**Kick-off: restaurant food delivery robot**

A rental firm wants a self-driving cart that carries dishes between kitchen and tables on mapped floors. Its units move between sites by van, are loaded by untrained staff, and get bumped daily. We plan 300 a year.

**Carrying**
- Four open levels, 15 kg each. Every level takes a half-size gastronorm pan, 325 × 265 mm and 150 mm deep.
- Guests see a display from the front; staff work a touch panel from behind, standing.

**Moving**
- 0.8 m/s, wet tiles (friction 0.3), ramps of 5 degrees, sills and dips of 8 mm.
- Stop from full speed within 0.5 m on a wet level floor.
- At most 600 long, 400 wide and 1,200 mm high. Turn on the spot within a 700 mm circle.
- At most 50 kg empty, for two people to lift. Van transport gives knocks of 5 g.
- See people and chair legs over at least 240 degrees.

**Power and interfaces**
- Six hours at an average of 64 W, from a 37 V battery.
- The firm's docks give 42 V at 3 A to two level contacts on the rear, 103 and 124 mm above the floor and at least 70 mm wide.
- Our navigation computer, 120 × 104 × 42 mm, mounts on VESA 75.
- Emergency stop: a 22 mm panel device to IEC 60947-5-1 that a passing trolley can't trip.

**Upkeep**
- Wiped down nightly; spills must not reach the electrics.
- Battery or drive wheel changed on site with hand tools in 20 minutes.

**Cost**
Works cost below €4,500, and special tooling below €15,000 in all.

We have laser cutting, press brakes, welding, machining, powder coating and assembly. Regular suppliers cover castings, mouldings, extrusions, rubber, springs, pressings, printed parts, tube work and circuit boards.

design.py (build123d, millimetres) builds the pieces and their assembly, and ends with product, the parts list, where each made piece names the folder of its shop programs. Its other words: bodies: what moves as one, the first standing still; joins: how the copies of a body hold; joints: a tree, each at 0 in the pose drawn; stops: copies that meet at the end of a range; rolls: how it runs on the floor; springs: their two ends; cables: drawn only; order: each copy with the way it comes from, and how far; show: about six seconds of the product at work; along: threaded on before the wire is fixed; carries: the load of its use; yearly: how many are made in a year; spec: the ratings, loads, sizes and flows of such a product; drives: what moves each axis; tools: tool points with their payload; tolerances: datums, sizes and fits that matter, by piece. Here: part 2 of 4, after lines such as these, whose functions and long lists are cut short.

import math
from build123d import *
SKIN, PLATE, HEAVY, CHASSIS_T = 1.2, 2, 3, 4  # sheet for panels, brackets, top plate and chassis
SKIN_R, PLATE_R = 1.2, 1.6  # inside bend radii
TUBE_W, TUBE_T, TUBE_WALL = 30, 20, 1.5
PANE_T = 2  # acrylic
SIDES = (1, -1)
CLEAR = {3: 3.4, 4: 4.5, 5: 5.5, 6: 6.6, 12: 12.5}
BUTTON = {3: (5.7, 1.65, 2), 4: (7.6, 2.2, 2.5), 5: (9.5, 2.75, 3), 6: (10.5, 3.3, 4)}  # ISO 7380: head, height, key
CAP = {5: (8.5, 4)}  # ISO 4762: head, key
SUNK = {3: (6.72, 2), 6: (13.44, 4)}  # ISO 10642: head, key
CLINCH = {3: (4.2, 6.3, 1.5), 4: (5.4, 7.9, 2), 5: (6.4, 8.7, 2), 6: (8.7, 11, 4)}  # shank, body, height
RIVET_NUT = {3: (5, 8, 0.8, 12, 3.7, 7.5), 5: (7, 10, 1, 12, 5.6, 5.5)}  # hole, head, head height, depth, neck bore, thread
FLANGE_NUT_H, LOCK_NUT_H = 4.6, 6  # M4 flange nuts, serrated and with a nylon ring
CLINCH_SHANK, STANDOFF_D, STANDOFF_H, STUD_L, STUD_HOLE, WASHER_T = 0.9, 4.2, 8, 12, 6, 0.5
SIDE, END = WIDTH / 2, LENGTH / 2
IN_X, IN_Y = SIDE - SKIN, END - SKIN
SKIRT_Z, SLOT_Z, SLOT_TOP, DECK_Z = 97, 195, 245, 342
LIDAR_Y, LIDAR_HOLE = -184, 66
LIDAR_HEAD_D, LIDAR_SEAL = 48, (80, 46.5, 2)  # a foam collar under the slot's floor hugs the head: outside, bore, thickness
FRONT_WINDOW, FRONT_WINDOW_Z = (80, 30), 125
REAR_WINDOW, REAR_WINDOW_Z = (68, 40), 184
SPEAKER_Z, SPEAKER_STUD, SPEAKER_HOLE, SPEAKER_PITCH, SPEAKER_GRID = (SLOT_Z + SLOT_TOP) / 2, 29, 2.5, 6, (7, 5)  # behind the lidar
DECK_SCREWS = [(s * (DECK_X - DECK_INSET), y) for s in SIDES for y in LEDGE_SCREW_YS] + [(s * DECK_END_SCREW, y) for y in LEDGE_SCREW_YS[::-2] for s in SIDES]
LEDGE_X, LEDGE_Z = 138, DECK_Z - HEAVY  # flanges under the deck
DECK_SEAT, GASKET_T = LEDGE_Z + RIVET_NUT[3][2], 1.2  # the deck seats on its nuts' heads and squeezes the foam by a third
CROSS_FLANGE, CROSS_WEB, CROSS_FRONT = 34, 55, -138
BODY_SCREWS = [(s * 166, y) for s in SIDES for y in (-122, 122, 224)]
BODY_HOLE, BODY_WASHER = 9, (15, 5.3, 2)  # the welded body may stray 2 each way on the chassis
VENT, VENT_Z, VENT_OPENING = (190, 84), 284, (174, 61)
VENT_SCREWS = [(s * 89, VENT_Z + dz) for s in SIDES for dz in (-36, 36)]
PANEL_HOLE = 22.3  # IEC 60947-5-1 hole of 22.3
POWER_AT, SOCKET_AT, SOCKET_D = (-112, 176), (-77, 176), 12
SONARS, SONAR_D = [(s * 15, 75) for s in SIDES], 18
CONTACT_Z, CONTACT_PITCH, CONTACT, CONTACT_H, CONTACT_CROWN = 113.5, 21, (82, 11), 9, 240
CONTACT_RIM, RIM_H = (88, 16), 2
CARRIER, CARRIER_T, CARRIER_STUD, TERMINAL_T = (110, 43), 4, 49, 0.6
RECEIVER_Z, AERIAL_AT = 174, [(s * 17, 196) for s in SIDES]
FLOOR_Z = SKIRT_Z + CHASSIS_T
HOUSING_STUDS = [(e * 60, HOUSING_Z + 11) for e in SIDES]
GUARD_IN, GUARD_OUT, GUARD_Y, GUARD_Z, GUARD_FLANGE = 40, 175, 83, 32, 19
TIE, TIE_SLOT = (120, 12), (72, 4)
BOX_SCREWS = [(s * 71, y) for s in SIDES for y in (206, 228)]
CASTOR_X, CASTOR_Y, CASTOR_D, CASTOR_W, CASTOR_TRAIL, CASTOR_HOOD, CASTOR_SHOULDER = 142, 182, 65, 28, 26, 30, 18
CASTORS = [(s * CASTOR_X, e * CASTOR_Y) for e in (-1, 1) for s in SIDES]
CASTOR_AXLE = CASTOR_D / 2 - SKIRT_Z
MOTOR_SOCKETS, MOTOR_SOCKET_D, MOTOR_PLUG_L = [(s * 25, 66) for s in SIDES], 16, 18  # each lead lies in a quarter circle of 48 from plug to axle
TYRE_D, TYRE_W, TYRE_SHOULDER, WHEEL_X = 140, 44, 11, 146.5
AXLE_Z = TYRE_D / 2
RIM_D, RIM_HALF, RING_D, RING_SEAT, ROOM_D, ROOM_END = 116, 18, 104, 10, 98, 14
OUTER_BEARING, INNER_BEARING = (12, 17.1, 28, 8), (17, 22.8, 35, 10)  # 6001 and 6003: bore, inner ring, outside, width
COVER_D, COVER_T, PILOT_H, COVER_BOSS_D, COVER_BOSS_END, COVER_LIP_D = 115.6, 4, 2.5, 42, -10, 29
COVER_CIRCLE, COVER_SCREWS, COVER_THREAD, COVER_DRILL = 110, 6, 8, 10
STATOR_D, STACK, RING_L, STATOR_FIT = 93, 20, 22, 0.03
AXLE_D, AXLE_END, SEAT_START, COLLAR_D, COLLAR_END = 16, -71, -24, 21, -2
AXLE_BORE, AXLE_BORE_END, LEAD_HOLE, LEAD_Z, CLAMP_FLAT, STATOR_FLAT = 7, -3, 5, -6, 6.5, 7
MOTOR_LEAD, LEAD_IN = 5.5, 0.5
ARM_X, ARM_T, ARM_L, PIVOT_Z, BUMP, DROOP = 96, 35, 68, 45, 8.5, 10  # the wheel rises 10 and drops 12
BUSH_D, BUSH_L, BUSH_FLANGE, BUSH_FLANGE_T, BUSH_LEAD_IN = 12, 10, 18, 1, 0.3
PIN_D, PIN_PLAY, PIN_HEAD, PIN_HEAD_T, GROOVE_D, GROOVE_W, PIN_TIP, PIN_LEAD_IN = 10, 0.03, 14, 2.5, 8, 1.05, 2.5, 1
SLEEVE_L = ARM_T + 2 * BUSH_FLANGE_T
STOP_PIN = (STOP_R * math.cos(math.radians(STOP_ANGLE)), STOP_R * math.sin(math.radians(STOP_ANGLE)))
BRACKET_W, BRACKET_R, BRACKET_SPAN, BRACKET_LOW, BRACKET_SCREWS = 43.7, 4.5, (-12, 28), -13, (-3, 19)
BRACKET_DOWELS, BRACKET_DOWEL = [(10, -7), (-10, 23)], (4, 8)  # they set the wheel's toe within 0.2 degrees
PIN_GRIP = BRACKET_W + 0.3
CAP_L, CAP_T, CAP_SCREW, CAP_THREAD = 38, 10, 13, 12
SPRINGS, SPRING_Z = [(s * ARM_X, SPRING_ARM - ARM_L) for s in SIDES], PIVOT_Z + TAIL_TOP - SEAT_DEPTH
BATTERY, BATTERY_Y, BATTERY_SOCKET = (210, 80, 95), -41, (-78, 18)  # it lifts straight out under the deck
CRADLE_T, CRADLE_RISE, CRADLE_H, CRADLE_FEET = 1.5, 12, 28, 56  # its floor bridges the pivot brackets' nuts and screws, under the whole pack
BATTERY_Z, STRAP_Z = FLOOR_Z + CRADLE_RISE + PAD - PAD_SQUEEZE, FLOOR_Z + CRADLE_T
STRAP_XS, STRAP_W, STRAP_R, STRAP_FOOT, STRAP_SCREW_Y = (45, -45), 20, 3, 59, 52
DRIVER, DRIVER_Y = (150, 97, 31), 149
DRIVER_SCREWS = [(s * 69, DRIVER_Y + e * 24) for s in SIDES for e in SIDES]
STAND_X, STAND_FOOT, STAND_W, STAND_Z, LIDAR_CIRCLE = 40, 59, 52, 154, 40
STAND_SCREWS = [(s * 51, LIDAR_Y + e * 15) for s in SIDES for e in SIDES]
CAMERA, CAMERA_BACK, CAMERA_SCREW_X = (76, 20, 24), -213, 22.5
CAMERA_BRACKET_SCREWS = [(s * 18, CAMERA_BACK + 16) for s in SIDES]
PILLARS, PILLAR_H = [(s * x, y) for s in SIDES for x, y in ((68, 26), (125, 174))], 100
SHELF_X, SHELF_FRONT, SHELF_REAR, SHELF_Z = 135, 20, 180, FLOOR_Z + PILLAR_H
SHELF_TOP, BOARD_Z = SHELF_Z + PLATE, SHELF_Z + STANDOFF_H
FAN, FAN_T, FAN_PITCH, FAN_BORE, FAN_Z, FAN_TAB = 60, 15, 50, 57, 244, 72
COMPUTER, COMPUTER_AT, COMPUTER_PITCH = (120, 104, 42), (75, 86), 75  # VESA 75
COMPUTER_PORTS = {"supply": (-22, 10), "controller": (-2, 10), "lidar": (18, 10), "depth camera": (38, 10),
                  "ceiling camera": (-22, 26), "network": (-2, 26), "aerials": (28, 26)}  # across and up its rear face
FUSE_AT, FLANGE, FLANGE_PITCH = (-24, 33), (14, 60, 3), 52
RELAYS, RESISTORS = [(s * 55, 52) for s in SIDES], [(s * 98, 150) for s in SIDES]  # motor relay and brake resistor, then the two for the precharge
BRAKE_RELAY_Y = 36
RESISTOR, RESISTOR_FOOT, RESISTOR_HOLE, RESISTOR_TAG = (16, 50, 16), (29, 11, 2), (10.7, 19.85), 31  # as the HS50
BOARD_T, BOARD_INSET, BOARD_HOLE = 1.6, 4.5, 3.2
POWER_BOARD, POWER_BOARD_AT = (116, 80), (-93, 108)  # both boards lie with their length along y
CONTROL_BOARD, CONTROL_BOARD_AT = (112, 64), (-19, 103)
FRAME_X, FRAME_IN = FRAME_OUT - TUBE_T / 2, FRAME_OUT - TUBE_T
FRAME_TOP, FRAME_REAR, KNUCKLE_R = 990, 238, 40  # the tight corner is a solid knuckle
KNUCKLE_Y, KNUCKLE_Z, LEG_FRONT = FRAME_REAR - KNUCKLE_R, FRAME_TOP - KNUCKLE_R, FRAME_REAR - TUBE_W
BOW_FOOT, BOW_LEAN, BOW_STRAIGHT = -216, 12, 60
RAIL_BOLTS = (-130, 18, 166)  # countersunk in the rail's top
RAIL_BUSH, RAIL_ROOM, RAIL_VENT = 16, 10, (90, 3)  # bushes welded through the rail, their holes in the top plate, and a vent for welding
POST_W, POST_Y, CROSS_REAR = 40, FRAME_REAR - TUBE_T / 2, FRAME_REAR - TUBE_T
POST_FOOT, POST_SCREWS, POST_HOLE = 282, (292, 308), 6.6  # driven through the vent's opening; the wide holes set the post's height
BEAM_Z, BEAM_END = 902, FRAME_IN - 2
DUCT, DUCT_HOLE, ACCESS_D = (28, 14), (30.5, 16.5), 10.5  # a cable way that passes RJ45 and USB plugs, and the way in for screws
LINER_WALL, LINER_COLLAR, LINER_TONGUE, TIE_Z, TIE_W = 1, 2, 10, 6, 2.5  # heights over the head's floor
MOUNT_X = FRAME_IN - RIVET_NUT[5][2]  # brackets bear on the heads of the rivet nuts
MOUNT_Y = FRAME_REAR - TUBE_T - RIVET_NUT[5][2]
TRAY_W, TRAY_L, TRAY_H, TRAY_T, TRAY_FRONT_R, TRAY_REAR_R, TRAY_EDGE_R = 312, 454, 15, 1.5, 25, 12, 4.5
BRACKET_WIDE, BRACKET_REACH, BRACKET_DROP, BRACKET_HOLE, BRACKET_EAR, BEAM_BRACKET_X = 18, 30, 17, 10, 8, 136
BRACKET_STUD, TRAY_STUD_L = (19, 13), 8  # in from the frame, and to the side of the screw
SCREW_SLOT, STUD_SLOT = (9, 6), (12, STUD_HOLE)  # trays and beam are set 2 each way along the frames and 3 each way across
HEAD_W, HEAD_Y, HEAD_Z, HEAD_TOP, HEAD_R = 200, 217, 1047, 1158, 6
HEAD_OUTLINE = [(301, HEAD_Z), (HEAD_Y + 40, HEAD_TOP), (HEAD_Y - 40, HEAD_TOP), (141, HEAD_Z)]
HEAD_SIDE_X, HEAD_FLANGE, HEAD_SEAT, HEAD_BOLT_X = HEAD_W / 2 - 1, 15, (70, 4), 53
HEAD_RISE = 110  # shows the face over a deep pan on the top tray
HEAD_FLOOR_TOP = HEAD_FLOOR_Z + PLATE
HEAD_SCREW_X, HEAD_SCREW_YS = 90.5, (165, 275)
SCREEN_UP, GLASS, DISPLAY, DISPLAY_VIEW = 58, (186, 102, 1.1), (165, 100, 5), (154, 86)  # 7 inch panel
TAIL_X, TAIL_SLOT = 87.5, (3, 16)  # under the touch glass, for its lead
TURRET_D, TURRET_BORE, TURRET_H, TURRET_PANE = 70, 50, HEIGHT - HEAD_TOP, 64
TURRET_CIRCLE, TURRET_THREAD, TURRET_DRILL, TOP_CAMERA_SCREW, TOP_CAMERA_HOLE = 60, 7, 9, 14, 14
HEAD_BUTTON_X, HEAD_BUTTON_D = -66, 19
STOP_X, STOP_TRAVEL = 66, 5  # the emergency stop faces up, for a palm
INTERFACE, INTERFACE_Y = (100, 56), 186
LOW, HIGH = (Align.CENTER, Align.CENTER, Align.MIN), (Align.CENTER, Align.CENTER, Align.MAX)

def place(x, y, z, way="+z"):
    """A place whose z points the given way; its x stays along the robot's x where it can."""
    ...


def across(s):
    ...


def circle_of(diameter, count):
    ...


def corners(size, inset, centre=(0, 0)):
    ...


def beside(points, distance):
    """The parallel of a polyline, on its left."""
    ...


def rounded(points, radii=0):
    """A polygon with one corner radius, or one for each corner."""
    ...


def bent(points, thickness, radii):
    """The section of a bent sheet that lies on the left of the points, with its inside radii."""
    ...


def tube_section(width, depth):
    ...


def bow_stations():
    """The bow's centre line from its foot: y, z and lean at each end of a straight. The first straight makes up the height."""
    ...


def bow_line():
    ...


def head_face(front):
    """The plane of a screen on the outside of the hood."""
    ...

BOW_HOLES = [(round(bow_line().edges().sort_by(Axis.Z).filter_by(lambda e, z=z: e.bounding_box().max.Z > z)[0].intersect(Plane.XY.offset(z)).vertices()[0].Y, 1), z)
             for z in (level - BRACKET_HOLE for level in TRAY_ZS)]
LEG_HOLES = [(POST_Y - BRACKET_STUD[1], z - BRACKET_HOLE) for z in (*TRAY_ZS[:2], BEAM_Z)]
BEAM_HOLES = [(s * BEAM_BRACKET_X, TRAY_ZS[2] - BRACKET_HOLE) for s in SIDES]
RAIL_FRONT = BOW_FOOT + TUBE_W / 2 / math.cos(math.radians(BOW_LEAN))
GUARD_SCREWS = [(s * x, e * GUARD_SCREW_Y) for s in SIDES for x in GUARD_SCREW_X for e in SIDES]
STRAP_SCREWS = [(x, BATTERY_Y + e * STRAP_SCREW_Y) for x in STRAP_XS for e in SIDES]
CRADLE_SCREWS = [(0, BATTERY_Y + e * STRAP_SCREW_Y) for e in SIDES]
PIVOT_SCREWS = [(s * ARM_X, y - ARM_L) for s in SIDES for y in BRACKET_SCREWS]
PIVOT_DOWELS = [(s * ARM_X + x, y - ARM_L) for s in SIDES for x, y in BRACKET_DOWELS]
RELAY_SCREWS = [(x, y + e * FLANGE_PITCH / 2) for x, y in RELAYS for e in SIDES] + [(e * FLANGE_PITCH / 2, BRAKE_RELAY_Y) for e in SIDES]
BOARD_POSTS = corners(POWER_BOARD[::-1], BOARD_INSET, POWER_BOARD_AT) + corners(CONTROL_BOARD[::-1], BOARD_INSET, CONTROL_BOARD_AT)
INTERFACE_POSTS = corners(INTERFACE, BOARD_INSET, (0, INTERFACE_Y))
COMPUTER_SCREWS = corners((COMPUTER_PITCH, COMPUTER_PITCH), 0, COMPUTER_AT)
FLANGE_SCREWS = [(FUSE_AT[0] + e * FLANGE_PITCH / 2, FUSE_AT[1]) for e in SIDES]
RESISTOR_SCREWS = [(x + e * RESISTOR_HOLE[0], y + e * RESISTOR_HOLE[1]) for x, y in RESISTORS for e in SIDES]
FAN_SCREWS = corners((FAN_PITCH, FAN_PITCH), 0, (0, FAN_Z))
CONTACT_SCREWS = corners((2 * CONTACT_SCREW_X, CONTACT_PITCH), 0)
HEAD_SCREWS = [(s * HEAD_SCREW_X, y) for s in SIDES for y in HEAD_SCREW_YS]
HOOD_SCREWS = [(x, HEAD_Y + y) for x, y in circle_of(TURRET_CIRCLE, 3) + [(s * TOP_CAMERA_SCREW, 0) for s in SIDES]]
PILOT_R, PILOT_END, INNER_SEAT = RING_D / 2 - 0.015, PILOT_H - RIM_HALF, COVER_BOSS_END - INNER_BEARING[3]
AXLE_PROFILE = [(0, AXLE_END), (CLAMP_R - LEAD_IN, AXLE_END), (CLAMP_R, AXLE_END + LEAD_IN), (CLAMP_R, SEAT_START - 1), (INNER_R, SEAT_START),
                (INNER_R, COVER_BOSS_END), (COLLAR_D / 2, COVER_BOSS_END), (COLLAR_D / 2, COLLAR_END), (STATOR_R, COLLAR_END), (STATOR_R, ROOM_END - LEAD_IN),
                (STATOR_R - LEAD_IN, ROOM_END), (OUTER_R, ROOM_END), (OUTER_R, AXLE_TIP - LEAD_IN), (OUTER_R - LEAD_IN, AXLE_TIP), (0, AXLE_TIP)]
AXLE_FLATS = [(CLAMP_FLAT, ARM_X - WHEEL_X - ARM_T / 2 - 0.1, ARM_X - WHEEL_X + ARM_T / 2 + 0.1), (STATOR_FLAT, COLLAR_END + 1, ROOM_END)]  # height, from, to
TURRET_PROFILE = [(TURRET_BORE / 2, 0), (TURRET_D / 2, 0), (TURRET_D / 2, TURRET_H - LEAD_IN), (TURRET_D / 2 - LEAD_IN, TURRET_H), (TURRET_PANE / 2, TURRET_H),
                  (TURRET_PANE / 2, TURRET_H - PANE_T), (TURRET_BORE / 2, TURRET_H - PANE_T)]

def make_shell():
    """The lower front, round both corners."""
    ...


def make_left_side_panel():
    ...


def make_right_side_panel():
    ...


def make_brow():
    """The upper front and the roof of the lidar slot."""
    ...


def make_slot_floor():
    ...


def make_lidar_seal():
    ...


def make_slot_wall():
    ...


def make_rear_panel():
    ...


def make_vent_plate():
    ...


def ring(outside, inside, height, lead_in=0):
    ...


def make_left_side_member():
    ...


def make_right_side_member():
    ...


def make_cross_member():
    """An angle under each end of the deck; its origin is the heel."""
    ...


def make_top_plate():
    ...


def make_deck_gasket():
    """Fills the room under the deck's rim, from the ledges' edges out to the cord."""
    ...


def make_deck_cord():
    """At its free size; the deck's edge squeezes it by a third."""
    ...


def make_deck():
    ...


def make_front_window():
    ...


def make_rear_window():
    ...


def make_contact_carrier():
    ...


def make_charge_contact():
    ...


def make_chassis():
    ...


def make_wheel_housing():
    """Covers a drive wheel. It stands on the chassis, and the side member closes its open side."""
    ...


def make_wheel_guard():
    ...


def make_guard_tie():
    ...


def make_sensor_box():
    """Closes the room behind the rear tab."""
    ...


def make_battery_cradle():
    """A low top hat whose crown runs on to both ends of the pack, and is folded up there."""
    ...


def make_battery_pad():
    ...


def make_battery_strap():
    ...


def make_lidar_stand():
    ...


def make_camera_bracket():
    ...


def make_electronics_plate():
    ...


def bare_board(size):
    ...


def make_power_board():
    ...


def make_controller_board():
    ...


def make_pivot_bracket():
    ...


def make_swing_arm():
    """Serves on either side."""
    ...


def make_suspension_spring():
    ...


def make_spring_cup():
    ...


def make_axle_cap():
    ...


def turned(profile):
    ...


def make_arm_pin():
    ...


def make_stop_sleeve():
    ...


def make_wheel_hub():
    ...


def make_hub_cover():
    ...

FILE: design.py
def make_axle():
    with BuildPart() as axle:
        revolve(Plane.XZ * rounded(AXLE_PROFILE), Axis.Z)
        for height, start, end in AXLE_FLATS:
            with Locations((height + AXLE_D / 2, 0, start)):
                Box(AXLE_D, AXLE_D, end - start, align=LOW, mode=Mode.SUBTRACT)
        with Locations((0, 0, AXLE_END)):
            Cylinder(AXLE_BORE / 2, AXLE_BORE_END - AXLE_END, align=LOW, mode=Mode.SUBTRACT)
        with Locations(place(0, 0, LEAD_Z, "+x")):
            Cylinder(LEAD_HOLE / 2, COLLAR_D, align=LOW, mode=Mode.SUBTRACT)
    return axle.part


# ---- Side frames, post and trays
def bow(s):
    y, z, lean = bow_stations()[0]
    foot = Plane((0, y, z), x_dir=(1, 0, 0), z_dir=(0, math.sin(math.radians(lean)), math.cos(math.radians(lean))))
    with BuildPart() as tube:
        sweep(foot * tube_section(TUBE_T, TUBE_W), bow_line())
        with Locations(*[place(0, y, z, across(-s)) for y, z in BOW_HOLES]):
            Cylinder(RIVET_NUT[5][0] / 2, TUBE_T, align=LOW, mode=Mode.SUBTRACT)
    return tube.part


def make_left_bow():
    return bow(1)


def make_right_bow():
    return bow(-1)


def rear_leg(s):
    with BuildPart() as tube:
        extrude(Plane((0, FRAME_REAR - TUBE_W / 2, DECK_Z)) * tube_section(TUBE_T, TUBE_W), KNUCKLE_Z - DECK_Z)
        with Locations(*[place(0, y, z, across(-s)) for y, z in LEG_HOLES]):
            Cylinder(RIVET_NUT[5][0] / 2, TUBE_T, align=LOW, mode=Mode.SUBTRACT)
    return tube.part


def make_left_rear_leg():
    return rear_leg(1)


def make_right_rear_leg():
    return rear_leg(-1)


def make_side_rail():
    slant = TUBE_W * math.tan(math.radians(BOW_LEAN))
    with BuildPart() as tube:
        extrude(Plane((0, LEG_FRONT, TUBE_W / 2), x_dir=(1, 0, 0), z_dir=(0, -1, 0)) * tube_section(TUBE_T, TUBE_W), LEG_FRONT - RAIL_FRONT)
        extrude(Plane.YZ * rounded([(RAIL_FRONT, 0), (RAIL_FRONT + slant, TUBE_W), (RAIL_FRONT, TUBE_W)]), TUBE_T, both=True, mode=Mode.SUBTRACT)
        with Locations(*[(0, y) for y in RAIL_BOLTS]):
            Hole(RAIL_BUSH / 2)
        with Locations((0, RAIL_VENT[0])):
            Cylinder(RAIL_VENT[1] / 2, TUBE_W, mode=Mode.SUBTRACT)
    return tube.part


def make_rail_bush():
    """Takes the screw's pull through the rail; both ends are welded and ground flush."""
    with BuildPart() as bush:
        Cylinder(RAIL_BUSH / 2, TUBE_W, align=LOW)
        with Locations((0, 0, TUBE_W)):
            CounterSinkHole(CLEAR[6] / 2, SUNK[6][0] / 2, counter_sink_angle=90)
    return bush.part


def make_frame_knuckle():
    with BuildPart() as knuckle:
        with BuildSketch(Plane.YZ):
            Circle(KNUCKLE_R)
            Circle(KNUCKLE_R - TUBE_W, mode=Mode.SUBTRACT)
            Rectangle(KNUCKLE_R, KNUCKLE_R, align=Align.MIN, mode=Mode.INTERSECT)
        extrude(amount=TUBE_T / 2, both=True)
    return knuckle.part


def make_centre_post():
    with BuildPart() as tube:
        extrude(Plane.XY.offset(POST_FOOT) * tube_section(POST_W, TUBE_T), BEAM_Z - POST_FOOT)
        with Locations(*[place(0, 0, z, "-y") for z in POST_SCREWS]):
            Hole(POST_HOLE / 2)
            Cylinder(ACCESS_D / 2, TUBE_T, align=HIGH, mode=Mode.SUBTRACT)
    return tube.part


def make_head_beam():
    with BuildPart() as tube:
        extrude(Plane.YZ * tube_section(TUBE_T, TUBE_W), BEAM_END - PLATE, both=True)
        with BuildSketch():
            SlotOverall(*DUCT_HOLE)
        extrude(amount=TUBE_W, both=True, mode=Mode.SUBTRACT)
        with GridLocations(2 * HEAD_BOLT_X, 0, 2, 1):
            Hole(ACCESS_D / 2)
        with Locations(*[place(x, 0, z - BEAM_Z - TUBE_W / 2, "-y") for x, z in BEAM_HOLES]):
            Cylinder(RIVET_NUT[5][0] / 2, TUBE_T, align=LOW, mode=Mode.SUBTRACT)
    return tube.part


def make_beam_cap():
    with BuildPart() as cap:
        with BuildSketch():
            RectangleRounded(TUBE_T, TUBE_W, TUBE_WALL)
        extrude(amount=-PLATE)
    return cap.part


def make_head_riser():
    """A length of the post's tube. The head's screws are driven up through it."""
    with BuildPart() as tube:
        extrude(tube_section(POST_W, TUBE_T), HEAD_RISE)
    return tube.part


def make_head_seat():
    with BuildPart() as seat:
        with BuildSketch():
            RectangleRounded(HEAD_SEAT[0], TUBE_T, 3)
            Circle(CLEAR[5] / 2 + 0.25, mode=Mode.SUBTRACT)
        extrude(amount=HEAD_SEAT[1])
    return seat.part


def duct_section(wall):
    with BuildSketch() as section:
        SlotOverall(DUCT[0] + 2 * wall, DUCT[1] + 2 * wall)
    return section.sketch


def make_cable_liner():
    """Covers the edges of beam and head floor, and the leads between them. Its block stands between the head's seats, and the leads are tied to its tongue."""
    floor = HEAD_FLOOR_TOP - BEAM_Z - TUBE_W
    with BuildPart() as liner:
        extrude(Plane.XY.offset(-TUBE_W - 1) * duct_section(LINER_WALL), TUBE_W + 1 + floor + LINER_TONGUE)
        Box(2 * HEAD_BOLT_X - HEAD_SEAT[0] - 1, TUBE_T, floor - PLATE - 0.4, align=LOW)
        extrude(duct_section(0), 2 * floor, both=True, mode=Mode.SUBTRACT)
        with Locations((0, -TUBE_T / 2, floor + LINER_COLLAR)):
            Box(POST_W, TUBE_T, LINER_TONGUE, align=LOW, mode=Mode.SUBTRACT)
    return liner.part


def tray_plan(inset):
    x, y = TRAY_W / 2 - inset, TRAY_L / 2 - inset
    return rounded([(-x, -y), (x, -y), (x, y), (-x, y)], [TRAY_FRONT_R - inset] * 2 + [TRAY_REAR_R - inset] * 2)


def tray_form(inset, height=TRAY_H):
    """The tray's outside, or with an inset of one thickness its inside."""
    with BuildPart() as form:
        extrude(Plane.XY.offset(inset) * tray_plan(inset), height - inset)
        fillet(form.edges().group_by(Axis.Z)[0], TRAY_EDGE_R - inset)
    return form.part


def make_tray():
    with BuildPart() as tray:
        add(tray_form(0))
        add(tray_form(TRAY_T), mode=Mode.SUBTRACT)
    return tray.part


def tray_bracket(s):
    """Its origin is the screw on the face that meets the frame. The ledge lies to one side of the screw, so that a driver passes the stud."""
    (inward, aside), low, neck = BRACKET_STUD, BRACKET_HOLE - BRACKET_DROP, BRACKET_HOLE - PLATE - PLATE_R - 0.5
    far = aside + BRACKET_WIDE / 2
    with BuildPart() as bracket:
        with BuildSketch(Plane.YZ):
            add(rounded([(-BRACKET_EAR, low), (BRACKET_EAR, low), (far, 0), (far, neck), (-BRACKET_EAR, neck)], [3, 6, 3, 0, 2]))
            SlotOverall(*SCREW_SLOT, mode=Mode.SUBTRACT)
        extrude(amount=-PLATE)
        extrude(Plane.XZ.offset(-far) * bent([(0, neck), (0, BRACKET_HOLE), (-BRACKET_REACH, BRACKET_HOLE)], PLATE, PLATE_R), BRACKET_WIDE)
        with BuildSketch(Plane.XY.offset(BRACKET_HOLE)):
            with Locations((-inward, aside)):
                SlotOverall(*STUD_SLOT)
        extrude(amount=-PLATE, mode=Mode.SUBTRACT)
        if s < 0:
            mirror(about=Plane.XZ, mode=Mode.REPLACE)
    return bracket.part


def make_left_tray_bracket():
    return tray_bracket(1)


def make_right_tray_bracket():
    return tray_bracket(-1)


# ---- Head
def make_head_hood():
    with BuildPart() as hood:
        extrude(Plane.YZ * bent(HEAD_OUTLINE, SKIN, HEAD_R - SKIN), HEAD_W / 2, both=True)
        with Locations(head_face(True).location, head_face(False).location):
            Box(*DISPLAY_VIEW, 4 * SKIN, mode=Mode.SUBTRACT)
        with Locations(Pos(TAIL_X, 0, 0) * head_face(False).location):
            Box(*TAIL_SLOT, 4 * SKIN, mode=Mode.SUBTRACT)
        for spots, d in ((HOOD_SCREWS, CLEAR[3]), ([(0, HEAD_Y)], TOP_CAMERA_HOLE), ([(HEAD_BUTTON_X, HEAD_Y)], HEAD_BUTTON_D + 0.2), ([(STOP_X, HEAD_Y)], PANEL_HOLE)):
            with Locations(*[(x, y, HEAD_TOP) for x, y in spots]):
                Hole(d / 2, 2 * SKIN)
    return hood.part


def head_inside(z):
    """Rear and front of the hood's inside at a height."""
    rear, top_rear, top_front, front = beside(HEAD_OUTLINE, SKIN)
    return [a[0] + (b[0] - a[0]) * (z - a[1]) / (b[1] - a[1]) for a, b in ((rear, top_rear), (front, top_front))]


def head_side(s):
    neck = HEAD_FLOOR_TOP + SKIN + SKIN_R + 0.5
    rear, front = head_inside(neck)
    with BuildPart() as side:
        extrude(Plane.YZ.offset(HEAD_SIDE_X) * rounded([(rear, neck), *beside(HEAD_OUTLINE, SKIN)[1:3], (front, neck)], [0, HEAD_R - SKIN, HEAD_R - SKIN, 0]), -SKIN)
        extrude(Plane.XZ.offset(2 - rear) * bent([(HEAD_SIDE_X - HEAD_FLANGE, HEAD_FLOOR_TOP), (HEAD_SIDE_X, HEAD_FLOOR_TOP), (HEAD_SIDE_X, neck)], SKIN, SKIN_R), rear - front - 4)
        with Locations(*[(HEAD_SCREW_X, y, neck) for y in HEAD_SCREW_YS]):
            Hole(CLINCH[3][0] / 2, HEAD_FLANGE)
        if s < 0:
            mirror(about=Plane.YZ, mode=Mode.REPLACE)
    return side.part


def make_left_head_side():
    return head_side(1)


def make_right_head_side():
    return head_side(-1)


def make_head_floor():
    rear, front = head_inside(HEAD_FLOOR_TOP + 1.5)
    with BuildPart() as floor:
        extrude(rounded([(-HEAD_SIDE_X, front), (HEAD_SIDE_X, front), (HEAD_SIDE_X, rear), (-HEAD_SIDE_X, rear)], 2), PLATE)
        for spots, d in ((HEAD_SCREWS, CLEAR[3] + 0.4), (INTERFACE_POSTS, STANDOFF_D), ([(s * HEAD_BOLT_X, POST_Y) for s in SIDES], CLINCH[5][0])):
            with Locations(*spots):
                Hole(d / 2)
        with BuildSketch():
            with Locations((0, POST_Y)):
                SlotOverall(*DUCT_HOLE)
        extrude(amount=PLATE, mode=Mode.SUBTRACT)
    return floor.part


def make_camera_turret():
    with BuildPart() as turret:
        revolve(Plane.XZ * rounded(TURRET_PROFILE), Axis.Z)
        with Locations(*circle_of(TURRET_CIRCLE, 3)):
            Cylinder(1.5, TURRET_THREAD, align=LOW, mode=Mode.SUBTRACT)
            Cylinder(1.25, TURRET_DRILL, align=LOW, mode=Mode.SUBTRACT)
    return turret.part


def make_turret_window():
    with BuildPart() as window:
        Cylinder(TURRET_PANE / 2 - 0.4, PANE_T, align=LOW)
    return window.part


# ---- Bought running gear
def make_tyre():
    with BuildPart() as tyre:
        revolve(Plane.XZ * rounded([(RIM_D / 2, -TYRE_W / 2), (TYRE_D / 2, -TYRE_W / 2), (TYRE_D / 2, TYRE_W / 2), (RIM_D / 2, TYRE_W / 2)], [0.5, TYRE_SHOULDER, TYRE_SHOULDER, 0.5]), Axis.Z)
    return tyre.part


def make_stator():
    """A stack of 27 wound teeth on a cast spider with a flat in its bore."""
    middle = RING_SEAT - RING_L / 2
    with BuildPart() as stator:
        with BuildSketch(Plane.XY.offset(middle)):
            Circle(STATOR_D / 2)
            Circle(26, mode=Mode.SUBTRACT)
            with PolarLocations(STATOR_D / 2, 27):
                Rectangle(4, 2, mode=Mode.SUBTRACT)
        extrude(amount=STACK / 2, both=True)
        with Locations((0, 0, middle)), PolarLocations(37, 27, start_angle=180 / 27):
            Box(12, 6, STACK + 7)
        with Locations((0, 0, middle)):
            Cylinder(27, 4, align=LOW)
        with Locations((0, 0, COLLAR_END)):
            Cylinder(13, 14, align=LOW)
            Cylinder(AXLE_D / 2, 14, align=LOW, mode=Mode.SUBTRACT)
            Cone(AXLE_D / 2 + LEAD_IN, AXLE_D / 2, LEAD_IN, align=LOW, mode=Mode.SUBTRACT)
        with Locations((STATOR_FLAT + 1, 0, COLLAR_END + 2)):
            Box(2, 10, 12, align=LOW)
    return stator.part


def make_rotor_ring():
    """A steel ring lined with 30 magnets."""
    with BuildPart() as rotor:
        with BuildSketch():
            Circle(RING_D / 2 - 0.02)
            Circle(STATOR_D / 2 + 0.5, mode=Mode.SUBTRACT)
            with PolarLocations(STATOR_D / 2 + 0.5, 30):
                Rectangle(4, 1, mode=Mode.SUBTRACT)
        extrude(amount=-RING_L)
        chamfer(rotor.edges().filter_by(GeomType.CIRCLE).group_by(SortBy.RADIUS)[-1], LEAD_IN)
    return rotor.part


def make_encoder_head():
    with BuildPart() as head:
        Cylinder(25, BOARD_T, align=HIGH)
        Hole(14)
        with Locations((-23.2, 0, 0)):
            Box(3, 8, 10, align=HIGH)
    return head.part


def make_encoder_ring():
    return ring(50, COVER_BOSS_D + 0.04, 3.5, LEAD_IN)


def make_bearing_ring(bearing, outer):
    bore, split, outside, width = bearing
    with BuildPart() as race:
        add(ring(outside, split + 0.1, width) if outer else ring(split, bore, width))
        chamfer(race.edges().filter_by(GeomType.CIRCLE).group_by(SortBy.RADIUS)[-1 if outer else 0], 0.45)
    return race.part


def make_bush():
    with BuildPart() as bush:
        Cylinder(BUSH_FLANGE / 2, BUSH_FLANGE_T, align=LOW)
        Cylinder(BUSH_D / 2, BUSH_L - BUSH_FLANGE_T, align=HIGH)
        Hole(PIN_D / 2 + 0.02)
    return bush.part


def make_castor_stem():
    with BuildPart() as stem:
        Cylinder(6, 22, align=LOW)
        with BuildSketch(Plane.XY.offset(22)):  # a key holds the stem while its nut is tightened
            RegularPolygon(3, 6, major_radius=False)
        extrude(amount=-5, mode=Mode.SUBTRACT)
        with BuildSketch():
            RegularPolygon(15, 6, major_radius=False)
        extrude(amount=-4)
        for z, radius, height in ((-4, 22, 4.9), (-8, 10, 5), (-12.1, 20, 3)):  # upper race, king pin, lower race
            with Locations((0, 0, z)):
                Cylinder(radius, height, align=HIGH)
    return stem.part


def make_castor_fork():
    leg, tail, sheet = 21, CASTOR_TRAIL + 12, 2.5
    with BuildPart() as fork:
        for inset, top, mode in ((0, -9, Mode.ADD), (sheet, -12, Mode.SUBTRACT)):
            with BuildSketch(Plane.XY.offset(top)):
                Circle(CASTOR_HOOD - inset)
                Rectangle(2 * (leg - inset), tail + inset, align=(Align.CENTER, Align.MIN))
            extrude(amount=CASTOR_AXLE - 11 - top, mode=mode)
        with Locations((0, leg + CASTOR_HOOD, 0)):  # the legs step down behind the hood
            Box(2 * CASTOR_HOOD, 2 * CASTOR_HOOD, CASTOR_SHOULDER, align=HIGH, mode=Mode.SUBTRACT)
        mouth = [(-CASTOR_HOOD - 1, -29), (CASTOR_TRAIL - 9, CASTOR_AXLE - 12), (-CASTOR_HOOD - 1, CASTOR_AXLE - 12)]
        extrude(Plane.YZ * rounded(mouth), CASTOR_HOOD + 1, both=True, mode=Mode.SUBTRACT)
        Cylinder(10.05, 30, mode=Mode.SUBTRACT)
        with Locations(place(0, CASTOR_TRAIL, CASTOR_AXLE, "+x")):
            Cylinder(4, 2 * leg)
        with BuildSketch(*[Plane(place(s * leg, CASTOR_TRAIL, CASTOR_AXLE, across(s))) for s in SIDES]):
            RegularPolygon(6, 6, major_radius=False)
        extrude(amount=4.5)
    return fork.part

def make_castor_wheel():
    r, w = CASTOR_D / 2, CASTOR_W / 2
    half = [(4.05, 18.2), (10, 18.2), (10, w - 3), (r - 14, w - 3), (r - 13, w), (r, w)]
    with BuildPart() as wheel:
        revolve(Plane.XZ * rounded(half + [(a, -b) for a, b in half[::-1]], [0] * 5 + [12, 12] + [0] * 5), Axis.Z)
    return wheel.part


# ---- Bought electrics
def unit(size, sockets=(), taps=(), thread=4):
    """A cased unit standing on z = 0, with its sockets (centre and size) and the tapped holes in its base."""
    with BuildPart() as case:
        with BuildSketch():
            RectangleRounded(size[0], size[1], min(3, min(size[:2]) / 4))
        extrude(amount=size[2])
        for centre, block in sockets:
            with Locations(centre):
                Box(*block)
        for spot in taps:
            with Locations(spot):
                Cylinder(thread / 2, 8, align=LOW, mode=Mode.SUBTRACT)
    return case.part


def make_battery():
    with BuildPart() as battery:
        Box(*BATTERY, align=LOW)
        fillet(battery.edges().filter_by(Axis.X), 4)
        with Locations((*BATTERY_SOCKET, BATTERY[2])):  # XT60 socket
            Box(16, 8, 8, align=LOW)
    return battery.part


def make_motor_driver():
    x, y, z = DRIVER
    with BuildPart() as driver:
        Box(x, y, 3, align=LOW)
        Box(x - 26, y - 20, z, align=LOW)
        with Locations(*[(a, b - DRIVER_Y) for a, b in DRIVER_SCREWS]):
            Hole(CLEAR[4] / 2)
        with Locations((0, 0, z)), GridLocations(42, 0, 3, 1):  # plugs: right motor, supply and CAN, left motor
            Box(34, 12, 8, align=LOW)
    return driver.part


def make_computer():
    x, y, z = COMPUTER
    with BuildPart() as computer:
        add(unit(COMPUTER, [((a, y / 2 + 1, b), (12, 2, 8)) for a, b in COMPUTER_PORTS.values()], corners((COMPUTER_PITCH, COMPUTER_PITCH), 0)))
        with Locations((0, 0, z)), GridLocations(8, 0, 13, 1):  # cooling fins
            Box(4.5, y, 16, mode=Mode.SUBTRACT)
    return computer.part


def flanged(size, terminals):
    """A cased unit that is screwed down through a flange at each end."""
    with BuildPart() as case:
        add(unit(size, terminals))
        add(unit(FLANGE))
        with GridLocations(0, FLANGE_PITCH, 1, 2):
            Hole(CLEAR[4] / 2)
    return case.part


def make_fuse_holder():
    return flanged((22, 40, 22), [((0, e * 12, 23), (14, 8, 2)) for e in SIDES])


def make_relay():
    return flanged((30, 40, 34), [((s * 8, e * 12, 35), (8, 8, 2)) for s in SIDES for e in SIDES])


def make_brake_resistor():
    width, length, height = RESISTOR
    with BuildPart() as resistor:
        Box(width, length, height, align=LOW)
        with Locations(*[(0, e * (length - RESISTOR_FOOT[1]) / 2) for e in SIDES]):
            Box(*RESISTOR_FOOT, align=LOW)
        with Locations((0, 0, height / 2)):  # solder tags
            Box(4, 2 * RESISTOR_TAG + 8, 2)
        with Locations(*[(e * RESISTOR_HOLE[0], e * RESISTOR_HOLE[1]) for e in SIDES]):
            Hole(BOARD_HOLE / 2)
    return resistor.part


def make_fan_frame():
    with BuildPart() as frame:
        with BuildSketch():
            RectangleRounded(FAN, FAN, 4)
            Circle(FAN_BORE / 2, mode=Mode.SUBTRACT)
            with GridLocations(FAN_PITCH, FAN_PITCH, 2, 2):
                Circle(CLEAR[3] / 2, mode=Mode.SUBTRACT)
        extrude(amount=FAN_T)
        Cylinder(14.5, 2.4, align=LOW)
        with PolarLocations(21, 4):
            Box(16, 3, 2.4, align=LOW)
        Cylinder(4, 10, align=LOW)
    return frame.part


def make_fan_rotor():
    with BuildPart() as rotor:
        with Locations((0, 0, 8.5)):
            Cylinder(14.5, 11)
            with PolarLocations(20, 7):
                Box(13, 12, 1, rotation=(40, 0, 0))
        Cylinder(4.05, 10.05, align=LOW, mode=Mode.SUBTRACT)
    return rotor.part


def make_lidar():
    with BuildPart() as lidar:
        revolve(Plane.XZ * rounded([(0, 0), (31, 0), (31, 38), (LIDAR_HEAD_D / 2, 38), (LIDAR_HEAD_D / 2, 85), (0, 85)], [0, 0, 1, 0, 2, 0]), Axis.Z)
        with Locations((0, 30, 14)):  # sockets for supply and Ethernet
            Box(32, 10, 12)
        with Locations(*circle_of(LIDAR_CIRCLE, 3)):
            Cylinder(1.5, 8, align=LOW, mode=Mode.SUBTRACT)
    return lidar.part


def make_depth_camera():
    with BuildPart() as camera:
        add(unit((CAMERA[0], CAMERA[2], CAMERA[1]), taps=[(s * CAMERA_SCREW_X, 0) for s in SIDES], thread=3))
        with Locations((0, 0, CAMERA[1])), GridLocations(25, 0, 3, 1):
            Hole(5, 1)
    return camera.part


def make_ceiling_camera():
    with BuildPart() as camera:
        revolve(Plane.XZ * rounded([(0, 0), (20, 0), (20, 18), (8, 18), (8, 34), (0, 34)]), Axis.Z)
        with GridLocations(2 * TOP_CAMERA_SCREW, 0, 2, 1):
            Cylinder(1.5, 8, align=LOW, mode=Mode.SUBTRACT)
    return camera.part


def make_speaker():
    with BuildPart() as speaker:
        add(unit((46, 36, 16)))
        Box(2 * SPEAKER_STUD + 12, 14, 4, align=LOW)
        Cone(16, 6, 5, align=LOW, mode=Mode.SUBTRACT)
        with GridLocations(2 * SPEAKER_STUD, 0, 2, 1):
            Hole(STUD_HOLE / 2)
    return speaker.part


def glass(corner):
    with BuildPart() as cover:
        with BuildSketch():
            RectangleRounded(*GLASS[:2], corner)
        extrude(amount=GLASS[2])
    return cover.part


def make_sonar():
    return turned([(0, -20), (SONAR_D / 2, -20), (SONAR_D / 2, 0), (11, 0), (10.5, 2), (7.5, 2), (7, 0.5), (0, 0.5)])


def panel_part(bezel, thread, depth, dome):
    """A button or socket whose bezel seats on z = 0."""
    # A button's cap is drawn in one with its body
    return turned([(0, -depth), (thread / 2 - 2, -depth), (thread / 2 - 2, -14), (thread / 2, -14), (thread / 2, 0), (bezel / 2, 0), (bezel / 2 - 0.5, 2),
                   (thread / 2 - 2, 2), (thread / 2 - 3, 2 + dome), (0, 2 + dome)])


def make_stop_body():
    with BuildPart() as body:
        revolve(Plane.XZ * rounded([(0, -13), (11, -13), (11, 0), (14.75, 0), (14.75, 11), (9.17, 11), (9.17, 5), (0, 5)], [0, 0, 0, 0, 1.2, 0, 0, 0]), Axis.Z)
    return body.part


def make_stop_head():
    with BuildPart() as head:
        revolve(Plane.XZ * rounded([(0, 10.2), (9.02, 10.2), (9.02, 20), (15, 20), (15, 39), (0, 39)], [0, 0, 0, 1.5, 9.5, 0]), Axis.Z)
    return head.part


def make_stop_nut():
    with BuildPart() as ring_nut:
        with Locations((0, 0, -SKIN - 3)):
            Cylinder(14.5, 6)
            with PolarLocations(14.5, 12):
                Cylinder(1.45, 6, mode=Mode.SUBTRACT)
        Hole(11)
    return ring_nut.part


def make_stop_contacts():
    with BuildPart() as contacts:
        with Locations((0, 0, -13)):
            Box(29.5, 29.5, 6, align=HIGH)
        fillet(contacts.edges().filter_by(Axis.Z), 2)
        with Locations((0, 0, -19)), GridLocations(10, 0, 2, 1):
            Box(9.7, 38, 28, align=HIGH)
        with Locations((0, 0, -39)), GridLocations(10, 38, 2, 2):  # wire entries
            Box(4.5, 12, 4.5, mode=Mode.SUBTRACT)
    return contacts.part


def make_interface_board():
    with BuildPart() as board:
        add(bare_board(INTERFACE))
        with Locations((0, -4, BOARD_T)):
            Box(30, 30, 6, align=LOW)
        with Locations((0, INTERFACE[1] / 2 - 7, BOARD_T)), GridLocations(18, 0, 4, 1):
            Box(14, 12, 8, align=LOW)
    return board.part


def make_ring_terminal():
    with BuildPart() as terminal:
        Cylinder(3.5, TERMINAL_T, align=LOW)
        with Locations((8, 0, 0)):
            Box(14, 4, TERMINAL_T, align=LOW)
        with Locations((11, 0, 0)):
            Box(8, 4, 4, align=LOW)
        Hole(CLEAR[3] / 2)
    return terminal.part


# ---- Standard parts
def screw(d, length, head, key):
    """A socket screw from the outline of its head."""
    with BuildPart() as part:
        revolve(Plane.XZ * rounded([(0, -length), (0.38 * d, -length), (d / 2, 0.12 * d - length), *head, (0, head[-1][1])]), Axis.Z)
        with BuildSketch(Plane.XY.offset(head[-1][1])):
            RegularPolygon(key / 2, 6, major_radius=False)
        extrude(amount=-0.35 * d, mode=Mode.SUBTRACT)
    return part.part


def button_screw(d, length):
    head, height, key = BUTTON[d]
    return screw(d, length, [(d / 2, 0), (head / 2, 0), (head / 2, 0.15 * height), (0.42 * head, 0.55 * height), (0.62 * key, height)], key)


def cap_screw(d, length):
    return screw(d, length, [(d / 2, 0), (CAP[d][0] / 2, 0), (CAP[d][0] / 2, d)], CAP[d][1])


def sunk_screw(d, length):
    head, key = SUNK[d]
    return screw(d, length, [(d / 2, (d - head) / 2), (head / 2, 0)], key)


def nut(d, flats, height):
    with BuildPart() as part:
        with BuildSketch():
            RegularPolygon(flats / 2, 6, major_radius=False)
            Circle(d / 2, mode=Mode.SUBTRACT)
        extrude(amount=height)
    return part.part


def clinch_nut(d):
    shank, body, height = CLINCH[d]
    return turned([(d / 2, -CLINCH_SHANK), (shank / 2, -CLINCH_SHANK), (shank / 2, 0), (body / 2, 0), (body / 2, height), (d / 2, height)])


def rivet_nut(d, closed=0):
    """closed: the thickness of a closed end."""
    # Drawn before its neck is folded behind the sheet
    hole, head, height, depth, neck, length = RIVET_NUT[d]
    body, end = hole / 2 - 0.05, -depth - closed
    tip = [(d / 2, -depth), (0, -depth), (0, end)] if closed else [(d / 2, end)]
    return turned([*tip, (body - 0.4, end), (body, 0.4 + end), (body, 0), (head / 2, 0), (head / 2, height), (neck / 2, height), (neck / 2, length - depth), (d / 2, length - depth)])


def make_cable_tie():
    with BuildPart() as tie:
        extrude(duct_section(LINER_WALL + 1), TIE_W)
        extrude(duct_section(LINER_WALL), TIE_W, mode=Mode.SUBTRACT)
        with Locations((0, DUCT[1] / 2 + LINER_WALL + 2.2, TIE_W / 2)):
            Box(5, 3.6, 4.7)
    return tie.part


def dowel(d, length):
    end = d / 10
    return turned([(0, 0), (d / 2 - end, 0), (d / 2, end), (d / 2, length - end), (d / 2 - end, length), (0, length)])


def make_flange_nut(height=FLANGE_NUT_H):
    with BuildPart() as part:
        add(nut(4, 7, height))
        add(turned([(2, 0), (5, 0), (5, 0.8), (3.5, 1.5), (2, 1.5)]))
    return part.part


def weld_stud(length):
    return turned([(0, 0), (2.75, 0), (2.75, 1), (2, 1), (2, length - 0.4), (1.6, length), (0, length)])


def make_pillar():
    with BuildPart() as pillar:
        with BuildSketch():
            RegularPolygon(4, 6, major_radius=False)
        extrude(amount=PILLAR_H)
        Cylinder(2, 6, align=HIGH)
        with Locations((0, 0, PILLAR_H)):
            Cylinder(2, 10, align=HIGH, mode=Mode.SUBTRACT)
    return pillar.part


def make_e_clip():
    with BuildPart() as clip:
        add(ring(16, GROOVE_D, 1))
        with Locations((0, 8, 0)):
            Box(6.5, 16, 2, align=LOW, mode=Mode.SUBTRACT)
    return clip.part


def make_motor_socket():
    """Set in from inside with its lead on; z = 0 is the chassis' underside, and z points down."""
    r, back = MOTOR_SOCKET_D / 2, -CHASSIS_T
    return turned([(0, back - 13), (7, back - 13), (7, back - 3), (10.5, back - 3), (10.5, back), (r, back), (r, 6), (7, 6), (7, 14), (0, 14)])


def make_motor_plug():
    outlet = SKIRT_Z - AXLE_Z
    with BuildPart() as plug:
        add(turned([(7, 7), (9.5, 7), (9.5, 19), (7.5, 19), (7.5, outlet + 6), (5.5, outlet + 8), (0, outlet + 8), (0, 14), (7, 14)]))
        with Locations(place(0, 0, outlet, "+y")):
            Cylinder(5.5, MOTOR_PLUG_L, align=LOW)
    return plug.part


def make_axle_grommet():
    return turned([(MOTOR_LEAD / 2, -2), (AXLE_BORE / 2 + 2, -2), (AXLE_BORE / 2 + 2, 0), (AXLE_BORE / 2, 0), (AXLE_BORE / 2, 10), (MOTOR_LEAD / 2, 10)])


# ---- Places
def on(spots, z, way="+z"):
    return [place(x, y, z, way) for x, y in spots]


def facing(spots, y, way):
    return [place(x, y, z, way) for x, z in spots]


MOTORS = [Location((s * WHEEL_X, 0, AXLE_Z), (0, 0, 90 - 90 * s)) * Rot(0, 90, 0) for s in SIDES]
ARMS = [Pos(s * ARM_X, -ARM_L, PIVOT_Z) for s in SIDES]
PINS = [place(s * (ARM_X + BRACKET_W / 2), y - ARM_L, PIVOT_Z + z, across(-s)) for s in SIDES for y, z in ((0, 0), STOP_PIN)]
FORKS = [Location((x, y, SKIRT_Z), (0, 0, 180 * (y > 0))) for x, y in CASTORS]
STOP = place(STOP_X, HEAD_Y, HEAD_TOP)
POWER_BOARD_PLACE, CONTROL_BOARD_PLACE = (Location((*at, BOARD_Z), (0, 0, 90)) for at in (POWER_BOARD_AT, CONTROL_BOARD_AT))
MEMBER_STUDS = [place(s * (IN_X - PLATE), y, z, across(-s)) for s in SIDES for y, z in HOUSING_STUDS]
CARRIER_AT = place(0, IN_Y, CONTACT_Z, "+y")
CARRIER_STUDS, SPEAKER_STUDS = [(s * CARRIER_STUD, CONTACT_Z) for s in SIDES], [(s * SPEAKER_STUD, SPEAKER_Z) for s in SIDES]
FRAME_NUTS = [place(s * FRAME_IN, y, z, across(-s)) for s in SIDES for y, z in BOW_HOLES + LEG_HOLES]
# Brackets, as a place and a hand, in pairs from left to right: each tray's front and rear pair, then the beam's.
BRACKETS = [(Location((s * MOUNT_X, y, z), (0, 0, 90 - 90 * s)), s * way) for (y, z), way in
            ((BOW_HOLES[0], 1), (LEG_HOLES[0], -1), (BOW_HOLES[1], 1), (LEG_HOLES[1], -1), (BOW_HOLES[2], 1), (LEG_HOLES[2], 1)) for s in SIDES]
BRACKETS[10:10] = [(Location((x, MOUNT_Y, z), (0, 0, 90)), s) for (x, z), s in zip(BEAM_HOLES, SIDES)]
BRACKET_STUDS = [spot * place(-BRACKET_STUD[0], hand * BRACKET_STUD[1], BRACKET_HOLE, "-z") for spot, hand in BRACKETS]
SCREENS = [head_face(front).location for front in (True, False)]

if __name__ == "__main__":
    m3x6, m3x8, m3x10, m3x12, m3x20 = (button_screw(3, length) for length in (6, 8, 10, 12, 20))
    m4x8, m4x10, m5x10, m5x12, m5x16, m6x12 = (button_screw(d, length) for d, length in ((4, 8), (4, 10), (5, 10), (5, 12), (5, 16), (6, 12)))
    clinch3, clinch5, clinch6, rivet5, flange_nut = clinch_nut(3), clinch_nut(5), clinch_nut(6), rivet_nut(5), make_flange_nut()
    standoff, stud, nut4 = ring(STANDOFF_D, 3, STANDOFF_H), weld_stud(STUD_L), make_flange_nut(LOCK_NUT_H)

    def copies(piece, places):
        return [spot * piece for spot in places]

    assembly = Compound(children=[
        Pos(0, 0, SKIRT_Z) * make_chassis(),  # Chassis-1
        *copies(clinch6, on(PIVOT_SCREWS, FLOOR_Z)),  # Pivot bracket nut
        *copies(dowel(*BRACKET_DOWEL), on(PIVOT_DOWELS, FLOOR_Z, "-z")),  # Pivot bracket dowel
        *copies(make_motor_socket(), on(MOTOR_SOCKETS, SKIRT_Z, "-z")),  # Motor socket
        *copies(nut(MOTOR_SOCKET_D, 20, 3), on(MOTOR_SOCKETS, SKIRT_Z, "-z")),  # Motor socket nut
        *copies(make_motor_plug(), on(MOTOR_SOCKETS, SKIRT_Z, "-z")),  # Motor plug
        *copies(make_pivot_bracket(), ARMS),  # Pivot bracket
        *copies(m6x12, on(PIVOT_SCREWS, SKIRT_Z - HEAVY, "-z")),  # Pivot bracket screw
        *copies(make_swing_arm(), ARMS),  # Swing arm
        *copies(make_bush(), [arm * place(s * ARM_T / 2, 0, 0, across(s)) for arm in ARMS for s in SIDES]),  # Pivot bush
        *copies(make_arm_pin(), PINS),  # Arm pin
        *copies(make_e_clip(), [pin * Pos(0, 0, PIN_GRIP) for pin in PINS]),  # Pin clip
        *copies(make_stop_sleeve(), [pin * Pos(0, 0, (BRACKET_W - SLEEVE_L) / 2) for pin in PINS[1::2]]),  # Stop sleeve
        *copies(make_spring_cup(), on(SPRINGS, SKIRT_Z)),  # Spring cup
        *copies(make_suspension_spring(), on(SPRINGS, SPRING_Z)),  # Suspension spring
        *copies(make_axle_cap(), [Pos(s * ARM_X, 0, AXLE_Z - CLAMP_FLAT) for s in SIDES]),  # Axle cap
        *copies(cap_screw(5, 20), on([(s * ARM_X, e * CAP_SCREW) for s in SIDES for e in SIDES], AXLE_Z - CLAMP_FLAT - CAP_T, "-z")),  # Axle cap screw
        *copies(make_axle(), MOTORS),  # Axle
        *copies(make_axle_grommet(), [m * Pos(0, 0, AXLE_END) for m in MOTORS]),  # Axle grommet
        *copies(ring(LEAD_HOLE, LEAD_HOLE - 1, (COLLAR_D - AXLE_BORE) / 2), [m * place(AXLE_BORE / 2, 0, LEAD_Z, "+x") for m in MOTORS]),  # Lead sleeve
        *copies(make_stator(), MOTORS),  # Motor stator
        *copies(make_rotor_ring(), [m * Pos(0, 0, RING_SEAT) for m in MOTORS]),  # Motor rotor
        *copies(make_encoder_head(), [m * Pos(0, 0, RING_SEAT - RING_L / 2) for m in MOTORS]),  # Encoder head
        *copies(make_encoder_ring(), [m * Pos(0, 0, PILOT_END) for m in MOTORS]),  # Encoder ring
        *copies(make_bearing_ring(OUTER_BEARING, False), [m * Pos(0, 0, ROOM_END) for m in MOTORS]),  # Hub bearing inner ring
        *copies(make_bearing_ring(OUTER_BEARING, True), [m * Pos(0, 0, ROOM_END) for m in MOTORS]),  # Hub bearing outer ring
        *copies(make_bearing_ring(INNER_BEARING, False), [m * Pos(0, 0, INNER_SEAT) for m in MOTORS]),  # Cover bearing inner ring
        *copies(make_bearing_ring(INNER_BEARING, True), [m * Pos(0, 0, INNER_SEAT) for m in MOTORS]),  # Cover bearing outer ring
        *copies(make_wheel_hub(), MOTORS),  # Wheel hub
        *copies(make_hub_cover(), MOTORS),  # Hub cover
        *copies(m3x10, [m * spot for m in MOTORS for spot in on(circle_of(COVER_CIRCLE, COVER_SCREWS), -RIM_HALF - COVER_T, "-z")]),  # Hub cover screw
        *copies(make_tyre(), MOTORS),  # Tyre
        *copies(make_castor_stem(), FORKS),  # Castor stem
        *copies(make_castor_fork(), FORKS),  # Castor fork
        *copies(make_castor_wheel(), [fork * place(0, CASTOR_TRAIL, CASTOR_AXLE, "+x") for fork in FORKS]),  # Castor wheel
        *copies(nut(12, 18, 14.4), on(CASTORS, FLOOR_Z)),  # Castor nut
        *copies(make_wheel_guard(), [Rot(0, 0, 0), Rot(0, 0, 180)]),  # Wheel guard
        *copies(make_guard_tie(), [place(0, e * (GUARD_Y - PLATE), GUARD_Z + TIE[1] / 2, "-y" if e > 0 else "+y") for e in SIDES]),  # Guard tie
        *copies(m4x8, on(GUARD_SCREWS, SKIRT_Z - PLATE, "-z")),  # Guard screw
        make_sensor_box(),  # Sensor box-1
        *copies(m4x8, on(BOX_SCREWS, SKIRT_Z - PLATE, "-z")),  # Sensor box screw
        Pos(0, BATTERY_Y, FLOOR_Z) * make_battery_cradle(),  # Battery cradle-1
        *copies(m4x8, on(CRADLE_SCREWS, STRAP_Z)),  # Cradle screw
        *copies(make_battery_pad(), [Pos(x, BATTERY_Y, FLOOR_Z + CRADLE_RISE) for x in STRAP_XS]),  # Battery pad
        Pos(0, BATTERY_Y, BATTERY_Z) * make_battery(),  # Battery-1
        *copies(make_battery_strap(), [Pos(x, BATTERY_Y, STRAP_Z) for x in STRAP_XS]),  # Battery strap
        *copies(m4x10, on(STRAP_SCREWS, STRAP_Z + PLATE)),  # Strap screw
        Pos(0, DRIVER_Y, FLOOR_Z) * make_motor_driver(),  # Motor driver-1
        *copies(m4x8, on(DRIVER_SCREWS, FLOOR_Z + 3)),  # Driver screw
        Pos(*RESISTORS[0], FLOOR_Z) * make_brake_resistor(),  # Brake resistor-1
        Pos(*RESISTORS[1], FLOOR_Z) * make_brake_resistor(),  # Precharge resistor-1
        *copies(m3x6, on(RESISTOR_SCREWS, FLOOR_Z + RESISTOR_FOOT[2])),  # Resistor screw
        Pos(*RELAYS[0], FLOOR_Z) * make_relay(),  # Motor relay-1
        Pos(*RELAYS[1], FLOOR_Z) * make_relay(),  # Precharge relay-1
        Location((0, BRAKE_RELAY_Y, FLOOR_Z), (0, 0, 90)) * make_relay(),  # Brake relay-1
        *copies(m4x8, on(RELAY_SCREWS, FLOOR_Z + FLANGE[2])),  # Relay screw
        Pos(0, CAMERA_BACK, FLOOR_Z) * make_camera_bracket(),  # Camera bracket-1
        *copies(m4x8, on(CAMERA_BRACKET_SCREWS, FLOOR_Z + PLATE)),  # Camera bracket screw
        place(0, CAMERA_BACK, FRONT_WINDOW_Z, "-y") * make_depth_camera(),  # Depth camera-1
        *copies(m3x8, facing([(s * CAMERA_SCREW_X, FRONT_WINDOW_Z) for s in SIDES], CAMERA_BACK + PLATE, "+y")),  # Depth camera screw
        Pos(0, LIDAR_Y, FLOOR_Z) * make_lidar_stand(),  # Lidar stand-1
        *copies(m4x8, on(STAND_SCREWS, FLOOR_Z + PLATE)),  # Stand screw
        Pos(0, LIDAR_Y, STAND_Z) * make_lidar(),  # Lidar-1
        *copies(m3x8, on([(x, LIDAR_Y + y) for x, y in circle_of(LIDAR_CIRCLE, 3)], STAND_Z - PLATE, "-z")),  # Lidar screw
        *copies(make_pillar(), on(PILLARS, FLOOR_Z)),  # Pillar
        Pos(0, 0, SHELF_Z) * make_electronics_plate(),  # Electronics plate-1
        *copies(m4x8, on(PILLARS, SHELF_TOP)),  # Pillar screw
        *copies(standoff, on(BOARD_POSTS, SHELF_Z)),  # Board standoff
        POWER_BOARD_PLACE * make_power_board(),  # Power board-1
        CONTROL_BOARD_PLACE * make_controller_board(),  # Controller board-1
        *copies(m3x6, on(BOARD_POSTS, BOARD_Z + BOARD_T)),  # Board screw
        Pos(*COMPUTER_AT, SHELF_TOP) * make_computer(),  # Navigation computer-1
        Location((*FUSE_AT, SHELF_TOP), (0, 0, 90)) * make_fuse_holder(),  # Fuse holder-1
        *copies(m4x8, on(COMPUTER_SCREWS, SHELF_Z, "-z")),  # Unit screw
        *copies(clinch_nut(4), on(FLANGE_SCREWS, SHELF_Z, "-z")),  # Flange nut
        *copies(m4x8, on(FLANGE_SCREWS, SHELF_TOP + FLANGE[2])),  # Flange screw
        place(0, SHELF_REAR - PLATE, FAN_Z, "-y") * make_fan_frame(),  # Fan frame-1
        place(0, SHELF_REAR - PLATE, FAN_Z, "-y") * make_fan_rotor(),  # Fan rotor-1
        *copies(clinch3, facing(FAN_SCREWS, SHELF_REAR, "+y")),  # Fan nut
        *copies(m3x20, facing(FAN_SCREWS, SHELF_REAR - PLATE - FAN_T, "-y")),  # Fan screw
        make_shell(),  # Shell-1
        make_left_side_panel(),  # Left side panel-1
        make_right_side_panel(),  # Right side panel-1
        make_brow(),  # Brow-1
        make_slot_floor(),  # Slot floor-1
        place(0, LIDAR_Y, SLOT_Z - SKIN, "-z") * make_lidar_seal(),  # Lidar seal-1
        make_slot_wall(),  # Slot wall-1
        make_rear_panel(),  # Rear panel-1
        make_left_side_member(),  # Left side member-1
        make_right_side_member(),  # Right side member-1
        *copies(make_cross_member(), [Pos(0, CROSS_REAR, LEDGE_Z), Location((0, CROSS_FRONT, LEDGE_Z), (0, 0, 180))]),  # Cross member
        make_top_plate(),  # Top plate-1
        *copies(make_wheel_housing(), [Rot(0, 0, 90 - 90 * s) for s in SIDES]),  # Wheel housing
        *copies(flange_nut, [spot * Pos(0, 0, SKIN) for spot in MEMBER_STUDS]),  # Housing nut
        *copies(clinch5, on(BODY_SCREWS, FLOOR_Z + PLATE)),  # Body nut
        *copies(ring(*BODY_WASHER), on(BODY_SCREWS, SKIRT_Z, "-z")),  # Body washer
        *copies(m5x12, on(BODY_SCREWS, SKIRT_Z - BODY_WASHER[2], "-z")),  # Body screw
        Pos(0, 0, LEDGE_Z) * make_deck_gasket(),  # Deck gasket-1
        Pos(0, 0, LEDGE_Z) * make_deck_cord(),  # Deck cord-1
        Pos(0, 0, DECK_SEAT) * make_deck(),  # Deck-1
        *copies(rivet_nut(3, 1.5), on(DECK_SCREWS, LEDGE_Z)),  # Deck nut
        *copies(sunk_screw(3, 12), on(DECK_SCREWS, DECK_SEAT + PLATE)),  # Deck screw
        place(0, END + SKIN, VENT_Z, "-y") * make_vent_plate(),  # Vent plate-1
        *copies(clinch3, facing(VENT_SCREWS, IN_Y, "-y")),  # Vent nut
        *copies(m3x6, facing(VENT_SCREWS, END + SKIN, "+y")),  # Vent screw
        place(0, -IN_Y, FRONT_WINDOW_Z, "+y") * make_front_window(),  # Front window-1
        place(0, IN_Y, REAR_WINDOW_Z, "-y") * make_rear_window(),  # Rear window-1
        place(0, IN_Y - PANE_T, RECEIVER_Z, "-y") * unit((40, 16, 14)),  # Dock receiver-1
        *copies(unit((30, 10, 1)), facing(AERIAL_AT, IN_Y - PANE_T, "-y")),  # Aerial
        STOP * make_stop_body(),  # Emergency stop body-1
        STOP * make_stop_head(),  # Emergency stop head-1
        STOP * make_stop_nut(),  # Emergency stop nut-1
        STOP * make_stop_contacts(),  # Emergency stop contacts-1
        place(POWER_AT[0], END, POWER_AT[1], "+y") * panel_part(25, 22, 36, 0.5),  # Power button-1
        place(POWER_AT[0], IN_Y, POWER_AT[1], "-y") * nut(22, 25, 3),  # Power button nut-1
        place(SOCKET_AT[0], END, SOCKET_AT[1], "+y") * panel_part(15, SOCKET_D, 20, -10),  # Charge socket-1
        place(SOCKET_AT[0], IN_Y, SOCKET_AT[1], "-y") * nut(SOCKET_D, 14, 2.5),  # Charge socket nut-1
        *copies(make_sonar(), facing(SONARS, END, "+y")),  # Ultrasonic sensor
        *copies(nut(SONAR_D, 24, 4), facing(SONARS, IN_Y, "-y")),  # Sensor nut
        CARRIER_AT * make_contact_carrier(),  # Contact carrier-1
        *copies(make_charge_contact(), [CARRIER_AT * Pos(0, e * CONTACT_PITCH / 2, RIM_H) for e in SIDES]),  # Charge contact
        *copies(make_ring_terminal(), [CARRIER_AT * spot for spot in on(CONTACT_SCREWS[:2], -CARRIER_T, "-z")]),  # Ring terminal
        *copies(ring(7, 3.2, WASHER_T), [CARRIER_AT * spot for spot in on(CONTACT_SCREWS[:2], -CARRIER_T - TERMINAL_T, "-z")]),  # Terminal washer
